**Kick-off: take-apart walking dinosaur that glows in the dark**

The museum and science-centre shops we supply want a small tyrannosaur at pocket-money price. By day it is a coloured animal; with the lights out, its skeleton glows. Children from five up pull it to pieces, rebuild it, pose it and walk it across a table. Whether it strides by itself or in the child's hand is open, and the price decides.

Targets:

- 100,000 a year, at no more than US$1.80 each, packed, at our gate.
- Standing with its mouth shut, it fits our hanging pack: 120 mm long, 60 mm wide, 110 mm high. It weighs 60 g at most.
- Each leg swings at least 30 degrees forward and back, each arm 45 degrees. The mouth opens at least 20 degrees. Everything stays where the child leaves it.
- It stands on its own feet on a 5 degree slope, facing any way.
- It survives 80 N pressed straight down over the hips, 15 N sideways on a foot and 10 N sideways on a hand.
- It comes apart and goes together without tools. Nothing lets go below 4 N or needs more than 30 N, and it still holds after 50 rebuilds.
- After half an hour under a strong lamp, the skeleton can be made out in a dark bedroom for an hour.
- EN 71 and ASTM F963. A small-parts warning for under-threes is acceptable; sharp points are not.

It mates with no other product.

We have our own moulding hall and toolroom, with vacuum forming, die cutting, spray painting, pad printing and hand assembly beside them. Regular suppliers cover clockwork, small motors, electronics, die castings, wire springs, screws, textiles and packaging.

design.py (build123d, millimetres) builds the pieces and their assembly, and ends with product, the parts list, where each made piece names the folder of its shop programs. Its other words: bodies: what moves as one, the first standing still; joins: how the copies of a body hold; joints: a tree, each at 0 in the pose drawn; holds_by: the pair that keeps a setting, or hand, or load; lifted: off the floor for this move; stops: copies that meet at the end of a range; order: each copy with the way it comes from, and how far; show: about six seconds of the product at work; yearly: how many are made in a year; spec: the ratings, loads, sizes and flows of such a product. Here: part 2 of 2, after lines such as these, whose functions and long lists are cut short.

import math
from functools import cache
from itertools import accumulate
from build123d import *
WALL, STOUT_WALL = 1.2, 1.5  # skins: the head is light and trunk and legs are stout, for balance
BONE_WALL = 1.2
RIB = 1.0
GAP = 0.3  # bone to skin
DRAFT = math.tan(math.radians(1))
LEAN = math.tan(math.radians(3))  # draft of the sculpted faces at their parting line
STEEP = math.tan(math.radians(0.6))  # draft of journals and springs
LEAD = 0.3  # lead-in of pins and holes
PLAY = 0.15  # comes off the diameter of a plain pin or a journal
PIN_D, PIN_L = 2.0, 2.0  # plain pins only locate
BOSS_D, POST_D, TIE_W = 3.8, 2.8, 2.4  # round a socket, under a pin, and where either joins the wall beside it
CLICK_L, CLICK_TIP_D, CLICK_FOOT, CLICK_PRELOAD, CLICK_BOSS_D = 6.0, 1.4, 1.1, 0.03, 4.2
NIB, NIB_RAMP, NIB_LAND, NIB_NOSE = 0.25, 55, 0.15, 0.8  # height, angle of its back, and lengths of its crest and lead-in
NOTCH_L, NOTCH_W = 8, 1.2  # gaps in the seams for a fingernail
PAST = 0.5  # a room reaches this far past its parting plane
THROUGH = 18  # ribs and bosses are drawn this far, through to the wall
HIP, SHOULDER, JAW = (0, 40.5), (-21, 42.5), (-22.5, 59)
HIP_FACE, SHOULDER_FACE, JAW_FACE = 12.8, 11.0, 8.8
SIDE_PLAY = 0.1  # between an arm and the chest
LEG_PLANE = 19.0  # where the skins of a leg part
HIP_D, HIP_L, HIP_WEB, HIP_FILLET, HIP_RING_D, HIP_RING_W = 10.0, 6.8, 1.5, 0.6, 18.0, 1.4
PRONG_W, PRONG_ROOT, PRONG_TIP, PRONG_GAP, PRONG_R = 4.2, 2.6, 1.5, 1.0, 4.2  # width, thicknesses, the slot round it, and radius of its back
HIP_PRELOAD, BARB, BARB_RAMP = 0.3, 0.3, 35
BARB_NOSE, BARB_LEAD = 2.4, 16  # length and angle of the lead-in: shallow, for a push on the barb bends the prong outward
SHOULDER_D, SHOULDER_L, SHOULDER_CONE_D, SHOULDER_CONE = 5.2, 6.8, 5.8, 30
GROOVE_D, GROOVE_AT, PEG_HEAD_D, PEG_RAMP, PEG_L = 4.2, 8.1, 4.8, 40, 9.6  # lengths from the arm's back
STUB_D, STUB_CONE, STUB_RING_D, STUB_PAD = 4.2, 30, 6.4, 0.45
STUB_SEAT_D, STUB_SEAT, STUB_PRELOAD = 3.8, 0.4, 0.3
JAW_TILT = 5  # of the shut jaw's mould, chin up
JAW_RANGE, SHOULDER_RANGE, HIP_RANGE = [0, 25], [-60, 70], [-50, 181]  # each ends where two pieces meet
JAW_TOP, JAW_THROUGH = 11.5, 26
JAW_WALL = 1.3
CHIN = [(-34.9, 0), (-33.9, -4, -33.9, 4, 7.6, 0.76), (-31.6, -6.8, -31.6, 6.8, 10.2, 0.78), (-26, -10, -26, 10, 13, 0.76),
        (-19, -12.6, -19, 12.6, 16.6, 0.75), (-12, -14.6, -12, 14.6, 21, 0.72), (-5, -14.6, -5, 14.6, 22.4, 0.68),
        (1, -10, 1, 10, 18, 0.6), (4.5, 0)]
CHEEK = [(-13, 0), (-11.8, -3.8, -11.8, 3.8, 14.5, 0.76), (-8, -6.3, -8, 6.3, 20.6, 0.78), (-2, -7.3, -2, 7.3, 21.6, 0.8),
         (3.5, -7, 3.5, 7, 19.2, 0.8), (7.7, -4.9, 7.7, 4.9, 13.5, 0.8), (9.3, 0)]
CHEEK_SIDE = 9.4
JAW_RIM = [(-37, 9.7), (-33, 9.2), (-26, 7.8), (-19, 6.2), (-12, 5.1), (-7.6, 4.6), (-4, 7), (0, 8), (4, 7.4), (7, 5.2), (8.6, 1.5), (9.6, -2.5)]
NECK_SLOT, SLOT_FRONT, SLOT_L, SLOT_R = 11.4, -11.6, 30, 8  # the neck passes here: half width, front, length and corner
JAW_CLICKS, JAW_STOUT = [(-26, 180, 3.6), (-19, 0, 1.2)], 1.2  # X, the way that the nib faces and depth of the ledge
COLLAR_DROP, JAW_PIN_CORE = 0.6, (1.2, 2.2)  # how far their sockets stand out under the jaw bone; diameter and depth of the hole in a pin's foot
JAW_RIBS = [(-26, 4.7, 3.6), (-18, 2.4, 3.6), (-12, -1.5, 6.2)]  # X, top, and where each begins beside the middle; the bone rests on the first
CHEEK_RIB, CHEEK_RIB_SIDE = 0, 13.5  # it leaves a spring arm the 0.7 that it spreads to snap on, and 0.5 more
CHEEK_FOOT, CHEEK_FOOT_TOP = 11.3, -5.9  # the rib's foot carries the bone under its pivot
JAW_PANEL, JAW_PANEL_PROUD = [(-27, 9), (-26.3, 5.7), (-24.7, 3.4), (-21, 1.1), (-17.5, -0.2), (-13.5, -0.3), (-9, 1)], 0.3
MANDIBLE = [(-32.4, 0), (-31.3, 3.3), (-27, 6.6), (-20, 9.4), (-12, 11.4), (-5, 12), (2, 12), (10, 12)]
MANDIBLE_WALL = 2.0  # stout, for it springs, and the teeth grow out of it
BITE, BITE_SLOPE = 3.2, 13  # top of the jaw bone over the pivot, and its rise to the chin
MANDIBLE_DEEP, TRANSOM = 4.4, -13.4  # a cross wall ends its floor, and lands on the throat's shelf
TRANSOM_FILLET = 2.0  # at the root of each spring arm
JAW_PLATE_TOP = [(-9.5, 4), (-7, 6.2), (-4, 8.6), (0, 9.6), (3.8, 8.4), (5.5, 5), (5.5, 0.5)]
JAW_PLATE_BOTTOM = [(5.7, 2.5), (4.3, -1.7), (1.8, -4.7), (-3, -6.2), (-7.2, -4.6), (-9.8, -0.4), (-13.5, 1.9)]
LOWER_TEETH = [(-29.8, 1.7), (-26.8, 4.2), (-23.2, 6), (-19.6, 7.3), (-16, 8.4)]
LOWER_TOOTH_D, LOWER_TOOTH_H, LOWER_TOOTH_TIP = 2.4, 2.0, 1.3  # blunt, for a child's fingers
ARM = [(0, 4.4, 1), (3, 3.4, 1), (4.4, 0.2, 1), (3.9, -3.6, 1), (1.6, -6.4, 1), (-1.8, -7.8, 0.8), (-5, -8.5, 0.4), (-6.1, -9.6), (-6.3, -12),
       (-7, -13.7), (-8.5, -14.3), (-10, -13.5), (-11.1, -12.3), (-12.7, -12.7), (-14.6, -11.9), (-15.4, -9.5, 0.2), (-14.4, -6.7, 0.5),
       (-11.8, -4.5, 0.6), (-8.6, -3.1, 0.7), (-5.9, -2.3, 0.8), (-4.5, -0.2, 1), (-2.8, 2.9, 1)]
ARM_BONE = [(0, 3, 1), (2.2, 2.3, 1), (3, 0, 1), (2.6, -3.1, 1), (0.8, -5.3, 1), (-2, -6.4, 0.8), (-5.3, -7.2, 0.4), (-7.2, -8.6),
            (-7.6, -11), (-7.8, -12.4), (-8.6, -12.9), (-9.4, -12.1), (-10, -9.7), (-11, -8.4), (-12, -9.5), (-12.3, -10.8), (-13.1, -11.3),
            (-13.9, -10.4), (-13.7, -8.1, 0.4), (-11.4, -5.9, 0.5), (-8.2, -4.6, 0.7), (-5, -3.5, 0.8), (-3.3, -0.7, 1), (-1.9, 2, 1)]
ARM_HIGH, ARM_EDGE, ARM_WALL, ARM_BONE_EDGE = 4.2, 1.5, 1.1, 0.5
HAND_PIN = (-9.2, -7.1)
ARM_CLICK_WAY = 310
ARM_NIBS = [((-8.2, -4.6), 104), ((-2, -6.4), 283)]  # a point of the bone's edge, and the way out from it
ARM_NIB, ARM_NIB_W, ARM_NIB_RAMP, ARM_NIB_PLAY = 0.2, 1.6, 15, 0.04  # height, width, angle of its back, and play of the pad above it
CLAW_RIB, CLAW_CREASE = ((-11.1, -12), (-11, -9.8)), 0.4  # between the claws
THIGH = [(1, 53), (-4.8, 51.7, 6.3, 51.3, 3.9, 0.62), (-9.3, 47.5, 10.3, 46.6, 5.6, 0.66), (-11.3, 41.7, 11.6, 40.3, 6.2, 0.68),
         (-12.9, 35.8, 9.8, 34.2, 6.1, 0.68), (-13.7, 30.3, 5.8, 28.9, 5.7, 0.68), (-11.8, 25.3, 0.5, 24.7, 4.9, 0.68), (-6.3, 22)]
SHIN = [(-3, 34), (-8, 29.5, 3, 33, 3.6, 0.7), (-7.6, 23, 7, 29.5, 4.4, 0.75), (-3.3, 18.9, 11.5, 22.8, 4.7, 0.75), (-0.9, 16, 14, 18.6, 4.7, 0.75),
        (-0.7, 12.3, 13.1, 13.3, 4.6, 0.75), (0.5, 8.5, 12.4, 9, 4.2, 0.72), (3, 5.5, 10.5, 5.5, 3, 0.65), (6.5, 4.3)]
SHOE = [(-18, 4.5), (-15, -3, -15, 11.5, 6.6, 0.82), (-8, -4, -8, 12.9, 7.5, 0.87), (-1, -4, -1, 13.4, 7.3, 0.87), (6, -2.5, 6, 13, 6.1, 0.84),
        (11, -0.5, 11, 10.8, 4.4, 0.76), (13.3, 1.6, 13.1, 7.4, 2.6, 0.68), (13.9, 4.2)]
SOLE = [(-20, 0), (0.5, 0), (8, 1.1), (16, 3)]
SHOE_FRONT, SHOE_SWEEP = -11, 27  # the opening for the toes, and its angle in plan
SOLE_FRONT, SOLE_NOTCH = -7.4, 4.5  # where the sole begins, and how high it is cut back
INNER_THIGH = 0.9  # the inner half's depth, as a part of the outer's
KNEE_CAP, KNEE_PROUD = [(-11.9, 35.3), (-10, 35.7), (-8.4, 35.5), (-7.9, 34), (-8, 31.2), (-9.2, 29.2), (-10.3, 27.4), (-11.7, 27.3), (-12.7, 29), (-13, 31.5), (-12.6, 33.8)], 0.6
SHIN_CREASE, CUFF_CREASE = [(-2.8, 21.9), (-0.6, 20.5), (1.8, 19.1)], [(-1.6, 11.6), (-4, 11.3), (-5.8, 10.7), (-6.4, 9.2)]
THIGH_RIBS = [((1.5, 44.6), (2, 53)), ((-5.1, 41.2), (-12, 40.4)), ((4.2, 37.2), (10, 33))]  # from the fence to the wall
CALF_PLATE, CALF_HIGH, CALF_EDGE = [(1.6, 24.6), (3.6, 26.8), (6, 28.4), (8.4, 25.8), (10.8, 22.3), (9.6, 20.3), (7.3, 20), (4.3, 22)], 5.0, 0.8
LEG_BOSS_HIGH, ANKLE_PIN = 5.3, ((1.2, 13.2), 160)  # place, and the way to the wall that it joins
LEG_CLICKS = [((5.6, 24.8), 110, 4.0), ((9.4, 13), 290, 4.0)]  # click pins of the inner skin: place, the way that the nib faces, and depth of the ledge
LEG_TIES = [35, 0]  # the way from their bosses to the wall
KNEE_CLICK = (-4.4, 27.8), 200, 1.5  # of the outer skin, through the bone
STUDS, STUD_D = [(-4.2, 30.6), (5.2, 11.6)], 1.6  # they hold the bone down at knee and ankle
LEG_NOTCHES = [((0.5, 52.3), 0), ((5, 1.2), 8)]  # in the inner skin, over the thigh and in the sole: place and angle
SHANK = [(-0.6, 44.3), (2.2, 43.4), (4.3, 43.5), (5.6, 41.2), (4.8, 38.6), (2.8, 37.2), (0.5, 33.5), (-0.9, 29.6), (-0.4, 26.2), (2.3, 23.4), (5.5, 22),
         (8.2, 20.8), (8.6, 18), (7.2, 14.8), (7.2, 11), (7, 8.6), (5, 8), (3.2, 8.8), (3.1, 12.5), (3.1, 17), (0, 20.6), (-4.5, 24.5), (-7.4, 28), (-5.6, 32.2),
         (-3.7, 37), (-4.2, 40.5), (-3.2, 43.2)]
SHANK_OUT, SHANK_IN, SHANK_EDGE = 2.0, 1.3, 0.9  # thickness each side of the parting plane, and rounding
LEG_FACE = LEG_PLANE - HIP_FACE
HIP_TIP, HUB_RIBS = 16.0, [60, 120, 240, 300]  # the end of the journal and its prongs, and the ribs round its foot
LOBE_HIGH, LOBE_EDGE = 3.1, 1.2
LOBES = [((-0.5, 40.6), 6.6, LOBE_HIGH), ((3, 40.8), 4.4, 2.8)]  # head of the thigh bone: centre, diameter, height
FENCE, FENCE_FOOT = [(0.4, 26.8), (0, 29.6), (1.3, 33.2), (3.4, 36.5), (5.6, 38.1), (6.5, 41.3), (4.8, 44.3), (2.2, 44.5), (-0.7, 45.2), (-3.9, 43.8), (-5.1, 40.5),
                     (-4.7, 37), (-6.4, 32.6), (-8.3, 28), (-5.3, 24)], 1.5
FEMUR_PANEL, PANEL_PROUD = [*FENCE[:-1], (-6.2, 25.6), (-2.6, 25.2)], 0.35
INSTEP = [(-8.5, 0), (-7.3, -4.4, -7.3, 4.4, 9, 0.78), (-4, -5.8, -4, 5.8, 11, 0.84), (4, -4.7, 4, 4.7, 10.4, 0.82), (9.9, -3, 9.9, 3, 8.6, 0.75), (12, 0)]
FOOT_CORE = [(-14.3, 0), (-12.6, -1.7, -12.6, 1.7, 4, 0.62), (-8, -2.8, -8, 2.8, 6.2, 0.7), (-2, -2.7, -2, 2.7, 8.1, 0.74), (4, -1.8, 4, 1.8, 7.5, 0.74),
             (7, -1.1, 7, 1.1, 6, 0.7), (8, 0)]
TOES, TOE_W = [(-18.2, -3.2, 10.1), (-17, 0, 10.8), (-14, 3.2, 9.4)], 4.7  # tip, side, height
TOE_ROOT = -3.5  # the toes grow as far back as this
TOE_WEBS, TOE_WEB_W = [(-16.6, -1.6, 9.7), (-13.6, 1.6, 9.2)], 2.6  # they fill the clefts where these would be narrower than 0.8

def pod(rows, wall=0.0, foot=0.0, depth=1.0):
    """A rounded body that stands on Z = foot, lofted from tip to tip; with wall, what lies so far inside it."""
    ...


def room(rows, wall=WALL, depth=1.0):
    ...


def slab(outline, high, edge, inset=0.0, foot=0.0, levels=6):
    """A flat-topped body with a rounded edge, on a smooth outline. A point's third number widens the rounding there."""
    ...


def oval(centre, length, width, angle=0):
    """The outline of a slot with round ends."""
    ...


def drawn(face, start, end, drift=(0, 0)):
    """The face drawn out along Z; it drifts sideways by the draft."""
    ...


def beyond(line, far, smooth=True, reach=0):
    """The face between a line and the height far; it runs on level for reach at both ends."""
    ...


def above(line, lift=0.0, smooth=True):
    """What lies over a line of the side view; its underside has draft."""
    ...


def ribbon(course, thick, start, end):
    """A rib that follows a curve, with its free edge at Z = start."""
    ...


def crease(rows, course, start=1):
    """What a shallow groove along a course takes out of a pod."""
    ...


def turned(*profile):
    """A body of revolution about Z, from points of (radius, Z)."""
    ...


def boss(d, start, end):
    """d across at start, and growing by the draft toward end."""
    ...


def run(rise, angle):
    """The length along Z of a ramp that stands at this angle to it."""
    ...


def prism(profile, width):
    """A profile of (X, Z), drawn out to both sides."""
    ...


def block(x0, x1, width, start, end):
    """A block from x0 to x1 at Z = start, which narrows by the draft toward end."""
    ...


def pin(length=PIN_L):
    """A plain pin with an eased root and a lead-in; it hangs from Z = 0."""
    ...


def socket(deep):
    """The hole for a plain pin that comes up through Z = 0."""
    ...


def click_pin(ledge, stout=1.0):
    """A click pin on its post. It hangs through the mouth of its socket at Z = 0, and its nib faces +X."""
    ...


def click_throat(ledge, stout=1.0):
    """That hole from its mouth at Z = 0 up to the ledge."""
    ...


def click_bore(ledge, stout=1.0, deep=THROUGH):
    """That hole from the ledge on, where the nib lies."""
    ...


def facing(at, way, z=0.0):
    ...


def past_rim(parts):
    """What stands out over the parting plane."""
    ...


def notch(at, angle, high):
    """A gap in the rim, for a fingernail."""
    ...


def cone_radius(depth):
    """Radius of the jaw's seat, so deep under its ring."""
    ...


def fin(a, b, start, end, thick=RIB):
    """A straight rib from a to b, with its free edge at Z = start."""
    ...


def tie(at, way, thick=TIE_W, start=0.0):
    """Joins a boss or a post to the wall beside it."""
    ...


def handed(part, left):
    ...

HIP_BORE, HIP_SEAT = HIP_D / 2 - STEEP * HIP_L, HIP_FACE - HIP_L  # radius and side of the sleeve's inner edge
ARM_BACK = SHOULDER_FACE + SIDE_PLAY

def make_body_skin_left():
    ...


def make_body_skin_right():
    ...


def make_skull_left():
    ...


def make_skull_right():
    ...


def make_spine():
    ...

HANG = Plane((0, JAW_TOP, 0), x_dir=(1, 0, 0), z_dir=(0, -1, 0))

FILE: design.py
UPRIGHT = Plane((0, 0, 0), x_dir=(1, 0, 0), z_dir=(0, 1, 0))


def bite(x):
    """Height of the jaw bone's top."""
    return BITE - x * math.tan(math.radians(BITE_SLOPE))


def collar_foot(x):
    """Height of the mouth of a click pin's socket."""
    return bite(x) - MANDIBLE_DEEP - COLLAR_DROP


def jaw_clicks():
    return [HANG * facing((x, 0), way, JAW_TOP - collar_foot(x)) * click_pin(ledge, JAW_STOUT) for x, way, ledge in JAW_CLICKS]


def jaw_pods(wall):
    foot = -PAST if wall else 0
    return [HANG * pod(CHIN, wall, foot), *(HANG * Pos(0, side * CHEEK_SIDE) * pod(CHEEK, wall, foot) for side in (-1, 1))]


@cache
def jaw_outside():
    with BuildPart() as jaw:
        for lobe in jaw_pods(0):
            add(lobe)
        add(HANG * pod(CHIN, -JAW_PANEL_PROUD) & drawn(beyond(JAW_PANEL, JAW_TOP - GAP), -20, 20))
        for x, way, ledge in JAW_CLICKS:
            under = max(jaw.part.find_intersection_points(Axis((x, 0, 0), (0, -1, 0))), key=lambda hit: -hit[0].Y)[0]
            with Locations(Plane(under, z_dir=(0, 1, 0))):
                add(boss(*JAW_PIN_CORE, -1), mode=Mode.SUBTRACT)
    return jaw.part


@cache
def jaw_room():
    with BuildPart() as hollow:
        for lobe in jaw_pods(JAW_WALL):
            add(lobe)
        with BuildSketch(HANG.offset(-1)):
            with Locations((SLOT_FRONT + SLOT_L / 2, 0)):
                RectangleRounded(SLOT_L, 2 * NECK_SLOT, SLOT_R)
        extrude(amount=JAW_THROUGH, taper=1)
        for side in (-1, 1):
            ribs = [*JAW_RIBS, (CHEEK_RIB, JAW_TOP - 1, CHEEK_RIB_SIDE), (CHEEK_RIB, CHEEK_FOOT_TOP, CHEEK_FOOT)]
            for x, top, begin in ribs:
                add(HANG * fin((x, side * (begin + RIB / 2)), (x, side * THROUGH), JAW_TOP - top, JAW_THROUGH), mode=Mode.SUBTRACT)
        add(jaw_clicks(), mode=Mode.SUBTRACT)
    return hollow.part


def over_jaw():
    return drawn(beyond(JAW_RIM, 40, reach=25), -40, 40) - jaw_clicks()


def make_jaw_skin():
    with BuildPart() as skin:
        add(jaw_outside())
        add(jaw_room(), mode=Mode.SUBTRACT)
        add(over_jaw(), mode=Mode.SUBTRACT)
    return skin.part


def horseshoe(lift, inner=False):
    """The jaw bone's plan, or its room's, with its draft, on a plane that lies lift over its top."""
    plan = Edge.make_spline([(x, -side) for x, side in MANDIBLE[:0:-1]] + MANDIBLE)
    spots = [(plan @ (k / 24), (plan % (k / 24)).rotate(Axis.Z, -90)) for k in range(25)]
    points = [p + way * (MANDIBLE_WALL - lift * DRAFT if inner else abs(lift) * DRAFT) for p, way in spots]
    points = [Vector(p.X, bite(p.X) + lift, p.Y) for p in points]
    return Wire([Edge.make_spline(points, parameters=list(range(25))), Edge.make_line(points[-1], points[0])])


def side_profile(curve, *corners):
    return drawn(Face(Wire([Edge.make_spline([Vector(p) for p in curve]), *Wire.make_polygon([curve[-1], *corners, curve[0]], close=False).edges()])), -15, 15)


@cache
def jaw_bone_outside():
    with BuildPart() as bone:
        keel = (-36, bite(-36) - MANDIBLE_DEEP), (-36, 14), (JAW_PLATE_BOTTOM[0][0], 14)
        add(Solid.make_loft([horseshoe(0), horseshoe(-14)], True) & side_profile(JAW_PLATE_BOTTOM, *keel))
        add(Solid.make_loft([horseshoe(0), horseshoe(10)], True) & side_profile(JAW_PLATE_TOP))
    return bone.part


@cache
def jaw_bone_room():
    with BuildPart() as hollow:
        add(Solid.make_loft([horseshoe(10, True), horseshoe(-14, True)], True))
        floor = [(x, bite(x) - MANDIBLE_DEEP + BONE_WALL) for x in (-40, TRANSOM)]
        add(drawn(beyond(floor, -20, False), -15, 15), mode=Mode.SUBTRACT)
        add(HANG * fin((TRANSOM, -THROUGH), (TRANSOM, THROUGH), JAW_TOP - bite(TRANSOM) + GAP, JAW_THROUGH + 2, BONE_WALL), mode=Mode.SUBTRACT)
        roots = [(TRANSOM + BONE_WALL, 0, side * (MANDIBLE[-1][1] - MANDIBLE_WALL)) for side in (-1, 1)]
        fillet([hollow.edges().sort_by_distance(root)[0] for root in roots], TRANSOM_FILLET)
        add([stub(1), stub(-1)], mode=Mode.SUBTRACT)
    return hollow.part


def at_collar(x, way):
    return UPRIGHT.location * facing((x, 0), way, collar_foot(x))


def jaw_bone_studs():
    """The lower teeth, and the collars for the jaw skin's click pins."""
    r, collar = LOWER_TOOTH_D / 2, (BOSS_D + PIN_D * (JAW_STOUT - 1)) / 2 + PLAY
    tooth = turned((r + 0.1, BONE_WALL / 2 - MANDIBLE_DEEP), (r, 0), (LOWER_TOOTH_TIP / 2 + LEAD, LOWER_TOOTH_H - LEAD), (LOWER_TOOTH_TIP / 2, LOWER_TOOTH_H))
    teeth = [tooth.moved(UPRIGHT.location * Pos(x, side * out, bite(x))) for x, out in LOWER_TEETH for side in (-1, 1)]
    return teeth + [at_collar(x, way) * turned((collar - 0.05, 0), (collar, 1.2), (collar - 0.08, ledge + 1.5)) for x, way, ledge in JAW_CLICKS]


def collar_throats():
    return [at_collar(x, way) * click_throat(ledge, JAW_STOUT) for x, way, ledge in JAW_CLICKS]


def collar_bores():
    return [at_collar(x, way) * click_bore(ledge, JAW_STOUT, 2) for x, way, ledge in JAW_CLICKS]


def under_stub(deep):
    """The outline of the pad under a stub: it widens downward, by its draft."""
    top, foot = STUB_D / 2 + LEAD, STUB_D / 2 + LEAD + deep * LEAN
    return Face(Wire.make_polygon([(-top, 0), (-foot, -deep), (foot, -deep), (top, 0)]))


def stub(side):
    """The cone inside a jaw plate, and the pad that runs down from it."""
    tip, plate = JAW_FACE - STUB_SEAT - STUB_PRELOAD, MANDIBLE[-1][1] - MANDIBLE_WALL
    shoulder = tip + (STUB_D / 2 - cone_radius(STUB_SEAT)) / math.tan(math.radians(STUB_CONE))
    with BuildPart() as pivot:
        with BuildSketch(Plane.XY.offset(plate + PAST)):
            add(under_stub(2 * STUB_D))
        extrude(amount=-2 * WALL)
        split(bisect_by=Plane((0, 0, plate - STUB_PAD), z_dir=(0, DRAFT, 1)))
        add(turned((cone_radius(STUB_SEAT), tip), (STUB_D / 2, shoulder), (STUB_D / 2, plate + PAST)))
    return handed(pivot.part, side > 0)


def make_jaw_bone():
    with BuildPart() as bone:
        add(jaw_bone_outside())
        add(jaw_bone_room(), mode=Mode.SUBTRACT)
        add(jaw_bone_studs())
        add(collar_throats() + collar_bores(), mode=Mode.SUBTRACT)
    return bone.part


# ---------------------------------------------------------------- arms
ARM_BONE_HIGH, ARM_LEDGE = ARM_HIGH - ARM_WALL, CLICK_L + LEAD
AT_ARM_CLICK = facing((0, 0), ARM_CLICK_WAY, ARM_BONE_HIGH)
INTO_PEG = AT_ARM_CLICK * Rot(X=180)


def arm_click():
    return AT_ARM_CLICK * click_pin(ARM_LEDGE)


def arm_throat():
    return INTO_PEG * click_throat(ARM_LEDGE)


def arm_bore():
    return INTO_PEG * click_bore(ARM_LEDGE, deep=PEG_L)


def arm_outside():
    with BuildPart() as arm:
        add(slab(ARM, ARM_HIGH, ARM_EDGE))
        with BuildSketch(Plane.XY.offset(ARM_HIGH - CLAW_CREASE)):
            SlotCenterPoint(*CLAW_RIB, 0.2)
        extrude(amount=1, taper=-40, mode=Mode.SUBTRACT)
    return arm.part


def arm_nib():
    """A nib on the skin's wall; the bone's edge lies at X = 0."""
    crest, wall = run(ARM_NIB, 45), ARM_WALL / 2 + GAP
    foot = crest + run(ARM_NIB + ARM_NIB_PLAY, ARM_NIB_RAMP)
    return prism([(wall, 0), (0, 0), (-ARM_NIB, crest), (ARM_NIB_PLAY, foot), (ARM_NIB_PLAY - STEEP, ARM_BONE_HIGH), (wall, ARM_BONE_HIGH)], ARM_NIB_W)


def arm_room():
    with BuildPart() as hollow:
        add(slab(ARM, ARM_BONE_HIGH, ARM_EDGE - ARM_WALL, ARM_WALL, -PAST))
        add([Pos(*HAND_PIN, ARM_BONE_HIGH) * pin(), arm_click()], mode=Mode.SUBTRACT)
        with Locations(*(facing(at, way) for at, way in ARM_NIBS)):
            add(arm_nib(), mode=Mode.SUBTRACT)
        add(fin(*CLAW_RIB, GAP, ARM_HIGH), mode=Mode.SUBTRACT)
    return hollow.part


def make_arm_skin(left):
    with BuildPart() as skin:
        add(arm_outside())
        add(arm_room(), mode=Mode.SUBTRACT)
        add(past_rim([arm_click()]))
    return handed(skin.part, left)


def make_arm_skin_left():
    return make_arm_skin(True)


def make_arm_skin_right():
    return make_arm_skin(False)

def shoulder_peg():
    """Cone, journal, groove and head; it hangs from Z = 0."""
    r, cone, neck, head = (SHOULDER_D - PLAY) / 2, SHOULDER_CONE_D / 2, GROOVE_D / 2, PEG_HEAD_D / 2
    seat, end, crest = run(cone - r, SHOULDER_CONE), SHOULDER_L + SIDE_PLAY, GROOVE_AT + run(head - neck, PEG_RAMP)
    return turned((cone, 0), (r, -seat), (r - STEEP * (end - seat), -end), (neck, LEAD - GROOVE_AT), (neck, -GROOVE_AT),
                  (head, -crest), (head, -crest - NIB_LAND), (neck, -PEG_L))


def arm_bevel():
    """The bevel under the bone's edge that a nib of the skin lies on."""
    crest, slope = run(ARM_NIB, 45), math.tan(math.radians(ARM_NIB_RAMP))
    return prism([(-ARM_NIB - slope * (crest + 1), -1), (slope * 2 - ARM_NIB, crest + 2), (2, crest + 2), (2, -1)], ARM_NIB_W + 2 * GAP)


def make_arm_bone(left):
    with BuildPart() as bone:
        add(slab(ARM_BONE, ARM_BONE_HIGH, ARM_BONE_EDGE))
        add(shoulder_peg())
        add([arm_throat(), arm_bore(), Pos(HAND_PIN) * INTO_PEG * socket(PIN_L + PLAY)], mode=Mode.SUBTRACT)
        with Locations(*(facing(at, way) for at, way in ARM_NIBS)):
            add(arm_bevel(), mode=Mode.SUBTRACT)
    return handed(bone.part, left)


def make_arm_bone_left():
    return make_arm_bone(True)


def make_arm_bone_right():
    return make_arm_bone(False)


# ---------------------------------------------------------------- legs
def behind_toes():
    """What lies behind the shoe's opening: a wedge in plan, with the sole cut back under the toes."""
    corner = SHOE_FRONT + 12 * math.tan(math.radians(SHOE_SWEEP))
    with BuildPart() as shoe:
        with BuildSketch(UPRIGHT.offset(-5)):
            Polygon((SHOE_FRONT, 0), (corner, -12), (20, -12), (20, 12), (corner, 12), align=None)
        extrude(amount=22)
        notch = Face(Wire.make_polygon([(-20, -6), (SOLE_FRONT, -6), (SOLE_FRONT, SOLE_NOTCH), (-20, SOLE_NOTCH)]))
        add(drawn(notch, -1, 12, (1, 1)), mode=Mode.SUBTRACT)
    return shoe.part


PRONG_CREST = LEG_FACE + HIP_L + run(BARB, BARB_RAMP)


def hip_journal():
    """The hip's journal before its slots are cut: it rises from the floor of the ring, with a round root and a lead-in."""
    r, floor = (HIP_D - PLAY) / 2, LEG_FACE - GAP
    with BuildPart() as journal:
        with BuildSketch(Plane.XZ) as profile:
            end = r - STEEP * (HIP_TIP - LEG_FACE)
            Polygon((0, floor - 1), (r + 2 * HIP_FILLET, floor - 1), (r + 2 * HIP_FILLET, floor), (r, floor), (end, HIP_TIP - 3 * LEAD), (end - 2 * LEAD, HIP_TIP), (0, HIP_TIP), align=None)
            fillet(profile.vertices().sort_by_distance((r, floor))[0], HIP_FILLET)
        revolve(axis=Axis.Z)
    return journal.part


def prong_slot():
    """The slot through journal and ring on one side of the web."""
    return block(HIP_WEB / 2 - STEEP * HIP_TIP, HIP_D / 2 + 2 * HIP_FILLET + LEAD, PRONG_W + 2 * (PRONG_GAP + STEEP * HIP_TIP), HIP_TIP + 1, SHANK_IN)


def prong_blank(top):
    return block(0, HIP_D / 2 + 2 * HIP_FILLET, PRONG_W, SHANK_IN, top)


def prong_back():
    """The turned outside of a prong with its barb, which stands out by the preload."""
    crest, shank = HIP_BORE + BARB, PRONG_R + STEEP * HIP_TIP
    foot, tip = PRONG_CREST - run(crest - shank, BARB_RAMP), crest - BARB_NOSE * math.tan(math.radians(BARB_LEAD))
    return Pos(HIP_PRELOAD) * turned((PRONG_R, 0), (shank, foot), (crest, PRONG_CREST), (crest, HIP_TIP - BARB_NOSE), (tip, HIP_TIP))


def prong():
    """A tapered spring that bends round from the foot of the web."""
    back, web = PRONG_R + HIP_PRELOAD, HIP_WEB / 2 + STEEP
    r = (back - PRONG_ROOT - web) / 2
    bend = SHANK_IN + PRONG_ROOT + r
    with BuildPart() as spring:
        add(prong_blank(HIP_TIP + 1) & prong_back())
        with BuildSketch(Plane.XZ):
            with BuildLine():
                ThreePointArc((web, bend), (web + r, bend - r), (web + 2 * r, bend))
                Polyline((web + 2 * r, bend), (back - PRONG_TIP, PRONG_CREST - 1), (back - PRONG_TIP + LEAD, HIP_TIP + 1), (-1, HIP_TIP + 1), (-1, bend), (web, bend))
            make_face()
        extrude(amount=PRONG_W, both=True, mode=Mode.SUBTRACT)
    return spring.part


def prong_window():
    """The way through the ring for the steel that forms the barb's ramp."""
    return (prong_blank(PRONG_CREST) - prong_back()).solids().sort_by(Axis.X)[-1]


BOTH_PRONGS = [facing(HIP, 0), facing(HIP, 180)]


def leg_clicks(outer):
    """The click pins of a skin."""
    if outer:
        at, way, ledge = KNEE_CLICK
        return [facing(at, way, -SHANK_IN) * click_pin(ledge)]
    return [facing(at, way) * click_pin(ledge) for at, way, ledge in LEG_CLICKS]


def leg_catches(outer):
    """Place and ledge of a skin's holes for the other's click pins."""
    return [(facing(at, way, 0 if outer else SHANK_IN), ledge) for at, way, ledge in (LEG_CLICKS if outer else [KNEE_CLICK])]


def leg_pins(outer):
    return past_rim(leg_clicks(outer)) + ([] if outer else [Pos(ANKLE_PIN[0]) * pin(LEG_BOSS_HIGH - 1)])


@cache
def leg_outside(outer):
    with BuildPart() as shoe:
        add(pod(SHOE))
        if outer:
            add(crease(SHOE, CUFF_CREASE), mode=Mode.SUBTRACT)
        add(above(SOLE, smooth=False), mode=Mode.INTERSECT)
        add(behind_toes(), mode=Mode.INTERSECT)
    with BuildPart() as leg:
        add(pod(THIGH, depth=1 if outer else INNER_THIGH))
        add(pod(SHIN) - crease(SHIN, SHIN_CREASE) if outer else pod(SHIN))
        add(shoe.part)
        if outer:
            add(pod(THIGH, -PANEL_PROUD) & slab(FEMUR_PANEL, 12, GAP, foot=1))
            add(pod(THIGH, -KNEE_PROUD) & slab(KNEE_CAP, 12, GAP, foot=1))
            add(slab(CALF_PLATE, CALF_HIGH, CALF_EDGE, foot=1))
            with Locations(ANKLE_PIN[0], *(at for at, way, ledge in LEG_CLICKS)):
                add(boss(BOSS_D, LEG_BOSS_HIGH, 0))
        else:
            with Locations(HIP):
                add(boss(HIP_RING_D, LEG_FACE, 2))
                add(boss(HIP_RING_D - 2 * HIP_RING_W, LEG_FACE - GAP, LEG_FACE + 1), mode=Mode.SUBTRACT)
                add(hip_journal())
            with Locations(*BOTH_PRONGS):
                add(prong_slot(), mode=Mode.SUBTRACT)
                add(prong())
        add([place * click_bore(ledge) for place, ledge in leg_catches(outer)], mode=Mode.SUBTRACT)
    return leg.part


@cache
def leg_room(outer):
    with BuildPart() as hollow:
        add(room(THIGH, STOUT_WALL, 1 if outer else INNER_THIGH))
        add(room(SHIN, STOUT_WALL))
        add(room(SHOE) & above(SOLE, WALL, False))
        if outer:
            add([tie(at, way) for (at, _, _), way in zip(LEG_CLICKS, LEG_TIES)], mode=Mode.SUBTRACT)
            with Locations(ANKLE_PIN[0]):
                add(boss(BOSS_D, 0, THROUGH), mode=Mode.SUBTRACT)
                add(socket(LEG_BOSS_HIGH + 1))
            with Locations((*HIP, LOBE_HIGH)):
                add([boss(POST_D, 0, THROUGH), pin(LOBE_HIGH - GAP)], mode=Mode.SUBTRACT)
            with Locations(*STUDS):
                add(boss(STUD_D, SHANK_OUT, THROUGH), mode=Mode.SUBTRACT)
            add(ribbon(FENCE, RIB, FENCE_FOOT, FENCE_FOOT + 6), mode=Mode.SUBTRACT)
            add([fin(a, b, FENCE_FOOT + GAP, THROUGH) for a, b in THIGH_RIBS], mode=Mode.SUBTRACT)
        else:
            add(tie(*ANKLE_PIN), mode=Mode.SUBTRACT)
            add([notch(at, angle, NOTCH_W) for at, angle in LEG_NOTCHES])
            with Locations(HIP):
                add(boss(HIP_RING_D - 2 * STOUT_WALL, LEG_FACE - GAP - STOUT_WALL, 1))
                add(boss(HIP_D, SHANK_IN, LEG_FACE), mode=Mode.SUBTRACT)
                for way in HUB_RIBS:
                    with Locations(Rot(Z=way)):
                        add(fin((HIP_D / 2 - RIB / 2, 0), (HIP_RING_D / 2 - RIB, 0), SHANK_IN + GAP, THROUGH), mode=Mode.SUBTRACT)
            with Locations((*HIP, SHANK_IN)):
                add(pin(SHANK_IN), mode=Mode.SUBTRACT)
            with Locations(*BOTH_PRONGS):
                add(prong_window())
        for place, ledge in leg_catches(outer):
            add(place * boss(BOSS_D if outer else CLICK_BOSS_D, 0, THROUGH), mode=Mode.SUBTRACT)
            add(place * click_throat(ledge))
        add(leg_clicks(outer), mode=Mode.SUBTRACT)
    return hollow.part


def make_leg_skin(outer, left):
    with BuildPart() as skin:
        add(leg_outside(outer))
        add(leg_room(outer), mode=Mode.SUBTRACT)
        add(leg_pins(outer))
    return handed(skin.part, left == outer)


def make_outer_leg_skin_left():
    return make_leg_skin(True, True)


def make_outer_leg_skin_right():
    return make_leg_skin(True, False)


def make_inner_leg_skin_left():
    return make_leg_skin(False, True)


def make_inner_leg_skin_right():
    return make_leg_skin(False, False)


def toe(tip, side, high, width=TOE_W):
    """Rows of one toe."""
    rows = [(tip + 0.8, 0.62, 0.47), (tip + 3.3, 0.9, 0.78), ((tip + 3.3 + TOE_ROOT) / 2, 0.97, 0.95), (TOE_ROOT, 1, 1), (TOE_ROOT + 3, 0.6, 0.7)]
    return [(tip, -side), *((x, -side - width / 2 * wide, x, -side + width / 2 * wide, high * part, 0.66) for x, wide, part in rows), (TOE_ROOT + 4.2, -side)]


@cache
def leg_bone_outside():
    with BuildPart() as bone:
        add(UPRIGHT * pod(INSTEP))
        for digit in TOES:
            add(UPRIGHT * pod(toe(*digit)))
        for web in TOE_WEBS:
            add(UPRIGHT * pod(toe(*web, TOE_WEB_W)))
        add([slab(SHANK, SHANK_OUT, SHANK_EDGE), slab(SHANK, SHANK_IN, SHANK_EDGE).mirror(Plane.XY)])
        for at, d, high in LOBES:
            add(slab(oval(at, d, d), high, LOBE_EDGE, foot=PAST))
        for at, face, r in ((HIP, LOBE_HIGH, PIN_D / 2), (KNEE_CLICK[0], SHANK_OUT, PIN_D / 2 + PLAY)):
            with Locations(at):
                add(turned((r + LEAD, face + PLAY), (r, face - PLAY), (r, PLAY - SHANK_IN), (r + LEAD, -SHANK_IN - PLAY)), mode=Mode.SUBTRACT)
    return bone.part


@cache
def under_foot():
    """The hollow of the foot, and the step that clears the skin's sole."""
    with BuildPart() as hollow:
        step = [(SOLE_FRONT - GAP, 0), *SOLE[1:]]
        add(drawn(beyond(step, -3, False).moved(Pos(0, WALL + GAP + SIDE_PLAY)), -8, 8))
        add(UPRIGHT * pod(FOOT_CORE, foot=-PAST))
    return hollow.part


def make_leg_bone(left):
    with BuildPart() as bone:
        add(leg_bone_outside())
        add(under_foot(), mode=Mode.SUBTRACT)
    return handed(bone.part, left)


def make_leg_bone_left():
    return make_leg_bone(True)


def make_leg_bone_right():
    return make_leg_bone(False)


if __name__ == "__main__":
    middle = Plane.XZ.location
    jaw = middle * Pos(*JAW) * Rot(Z=-JAW_TILT)
    left_arm, right_arm = (middle * Pos(*SHOULDER, side * ARM_BACK) for side in (1, -1))
    left_leg, right_leg = (middle * Pos(0, 0, side * LEG_PLANE) for side in (1, -1))
    assembly = Compound(children=[
        middle * make_body_skin_left(),  # Body skin left-1
        middle * make_body_skin_right(),  # Body skin right-1
        middle * make_skull_left(),  # Skull left-1
        middle * make_skull_right(),  # Skull right-1
        middle * make_spine(),  # Spine-1
        jaw * make_jaw_skin(),  # Jaw skin-1
        jaw * make_jaw_bone(),  # Jaw bone-1
        left_arm * make_arm_skin_left(),  # Arm skin left-1
        left_arm * make_arm_bone_left(),  # Arm bone left-1
        right_arm * make_arm_skin_right(),  # Arm skin right-1
        right_arm * make_arm_bone_right(),  # Arm bone right-1
        left_leg * make_outer_leg_skin_left(),  # Outer leg skin left-1
        left_leg * make_inner_leg_skin_left(),  # Inner leg skin left-1
        left_leg * make_leg_bone_left(),  # Leg bone left-1
        right_leg * make_outer_leg_skin_right(),  # Outer leg skin right-1
        right_leg * make_inner_leg_skin_right(),  # Inner leg skin right-1
        right_leg * make_leg_bone_right(),  # Leg bone right-1
    ])

GLOW, GREEN, VIOLET = "#50ffa0 plastic", "clear #00b820 plastic", "clear #34204c plastic"
FINISHES = {"Spine": GLOW, "Jaw skin": VIOLET, "Jaw bone": GLOW}
for hand in ("left", "right"):
    FINISHES |= {f"Body skin {hand}": GREEN, f"Skull {hand}": GLOW, f"Arm skin {hand}": VIOLET, f"Arm bone {hand}": GLOW,
                 f"Outer leg skin {hand}": VIOLET, f"Inner leg skin {hand}": VIOLET, f"Leg bone {hand}": GLOW}

JAW_UP = Vector(0, 0, 1).rotate(Axis.Y, JAW_TILT)
HANDS = {"left": -1, "right": 1}

product = {
    "name": "Glow-in-dark walking dinosaur kit",
    "yearly": 100000,
    "pieces": {name: {"folder": name.lower().replace(" ", "_"), "material": "ABS", "finish": finish} for name, finish in FINISHES.items()},
    "bodies": {
        "body": ["Body skin right-1", "Body skin left-1", "Spine-1", "Skull right-1", "Skull left-1"],
        "jaw": ["Jaw bone-1", "Jaw skin-1"],
        **{f"{hand} arm": [f"Arm bone {hand}-1", f"Arm skin {hand}-1"] for hand in HANDS},
        **{f"{hand} leg": [f"Inner leg skin {hand}-1", f"Outer leg skin {hand}-1", f"Leg bone {hand}-1"] for hand in HANDS},
    },
    "joins": [  # every snap has a ramp, and a hand pulls it apart again; spine and leg bones lie on plain pins between their skins
        ["Body skin left-1", "Body skin right-1", "snap"],
        ["Skull left-1", "Skull right-1", "snap"],
        ["Jaw bone-1", "Jaw skin-1", "snap"],
        *(join for hand in HANDS for join in (
            [f"Arm skin {hand}-1", f"Arm bone {hand}-1", "snap"],
            [f"Inner leg skin {hand}-1", f"Outer leg skin {hand}-1", "snap"],
            [f"Inner leg skin {hand}-1", f"Body skin {hand}-1", "snap"],
            [f"Arm bone {hand}-1", f"Body skin {hand}-1", "snap"],
            ["Jaw bone-1", f"Body skin {hand}-1", "snap"],
        )),
    ],
    "joints": [  # each holds by the friction of its own springs; the jaw's are on both sides, and only the left is named
        {"name": "jaw", "type": "hinge", "on": "body", "moves": "jaw", "at": [JAW[0], 0, JAW[1]], "axis": [0, -1, 0], "range": JAW_RANGE,
         "holds_by": ["Jaw bone-1", "Body skin left-1"]},
        *({"name": f"{hand} shoulder", "type": "hinge", "on": "body", "moves": f"{hand} arm", "at": [SHOULDER[0], y * SHOULDER_FACE, SHOULDER[1]],
           "axis": [0, -1, 0], "range": SHOULDER_RANGE, "holds_by": [f"Arm bone {hand}-1", f"Body skin {hand}-1"]} for hand, y in HANDS.items()),
        *({"name": f"{hand} hip", "type": "hinge", "on": "body", "moves": f"{hand} leg", "at": [HIP[0], y * HIP_FACE, HIP[1]],
           "axis": [0, -1, 0], "range": HIP_RANGE, "lifted": True, "holds_by": [f"Inner leg skin {hand}-1", f"Body skin {hand}-1"]} for hand, y in HANDS.items()),
    ],
    "stops": [
        {"joint": "jaw", "at": JAW_RANGE[0], "between": ["Jaw bone-1", "Skull left-1"]},
        {"joint": "jaw", "at": JAW_RANGE[1], "between": ["Jaw bone-1", "Body skin left-1"]},
        *(stop for hand in HANDS for stop in (
            {"joint": f"{hand} shoulder", "at": SHOULDER_RANGE[0], "between": [f"Arm skin {hand}-1", "Jaw skin-1"]},
            {"joint": f"{hand} shoulder", "at": SHOULDER_RANGE[1], "between": [f"Arm skin {hand}-1", f"Inner leg skin {hand}-1"]},
            {"joint": f"{hand} hip", "at": HIP_RANGE[0], "between": [f"Leg bone {hand}-1", f"Arm skin {hand}-1"]},
            {"joint": f"{hand} hip", "at": HIP_RANGE[1], "between": [f"Inner leg skin {hand}-1", f"Body skin {hand}-1"]},
        )),
    ],
    "order": [
        {"group": "skeleton", "steps": [
            {"put": ["Skull left-1"]},
            {"put": ["Spine-1"], "from": [0, 1, 0], "travel": 20},
            {"put": ["Skull right-1"], "from": [0, 1, 0], "travel": 20}]},
        {"group": "jaw", "steps": [{"put": ["Jaw skin-1"]}, {"put": ["Jaw bone-1"], "from": list(JAW_UP), "travel": 25}]},
        *({"group": f"{hand} arm", "steps": [
            {"put": [f"Arm bone {hand}-1"]},
            {"put": [f"Arm skin {hand}-1"], "from": [0, y, 0], "travel": 10}]} for hand, y in HANDS.items()),
        *({"group": f"{hand} leg", "steps": [
            {"put": [f"Outer leg skin {hand}-1"]},
            {"put": [f"Leg bone {hand}-1"], "from": [0, -y, 0], "travel": 15},
            {"put": [f"Inner leg skin {hand}-1"], "from": [0, -y, 0], "travel": 15}]} for hand, y in HANDS.items()),
        {"put": ["Body skin right-1"]},
        {"put": ["@skeleton"], "from": [0, -1, 0], "travel": 25},
        {"put": ["Body skin left-1"], "from": [0, -1, 0], "travel": 25},
        {"put": ["@jaw"], "path": [list(JAW_UP * -3.5), [-40, 0, 0]]},
        *({"put": [f"@{hand} {limb}"], "from": [0, y, 0], "travel": 20} for limb in ("arm", "leg") for hand, y in HANDS.items()),
    ],
    "show": [
        {"move": {"left hip": -25, "right hip": 25, "left shoulder": 20, "right shoulder": -45}, "seconds": 1},
        {"move": {"left hip": 25, "right hip": -25, "left shoulder": -45, "right shoulder": 20}, "seconds": 1.2},
        {"move": {"left hip": 0, "right hip": 0, "left shoulder": 0, "right shoulder": 0}, "seconds": 1},
        {"move": {"jaw": 24, "left shoulder": -30, "right shoulder": -30}, "seconds": 1},
        {"move": {"jaw": 0, "left shoulder": 40, "right shoulder": 40}, "seconds": 0.8},
        {"move": {"left shoulder": 0, "right shoulder": 0}, "seconds": 1},
    ],
    "spec": {"size": [108, 53, 98], "grams": 48},
}
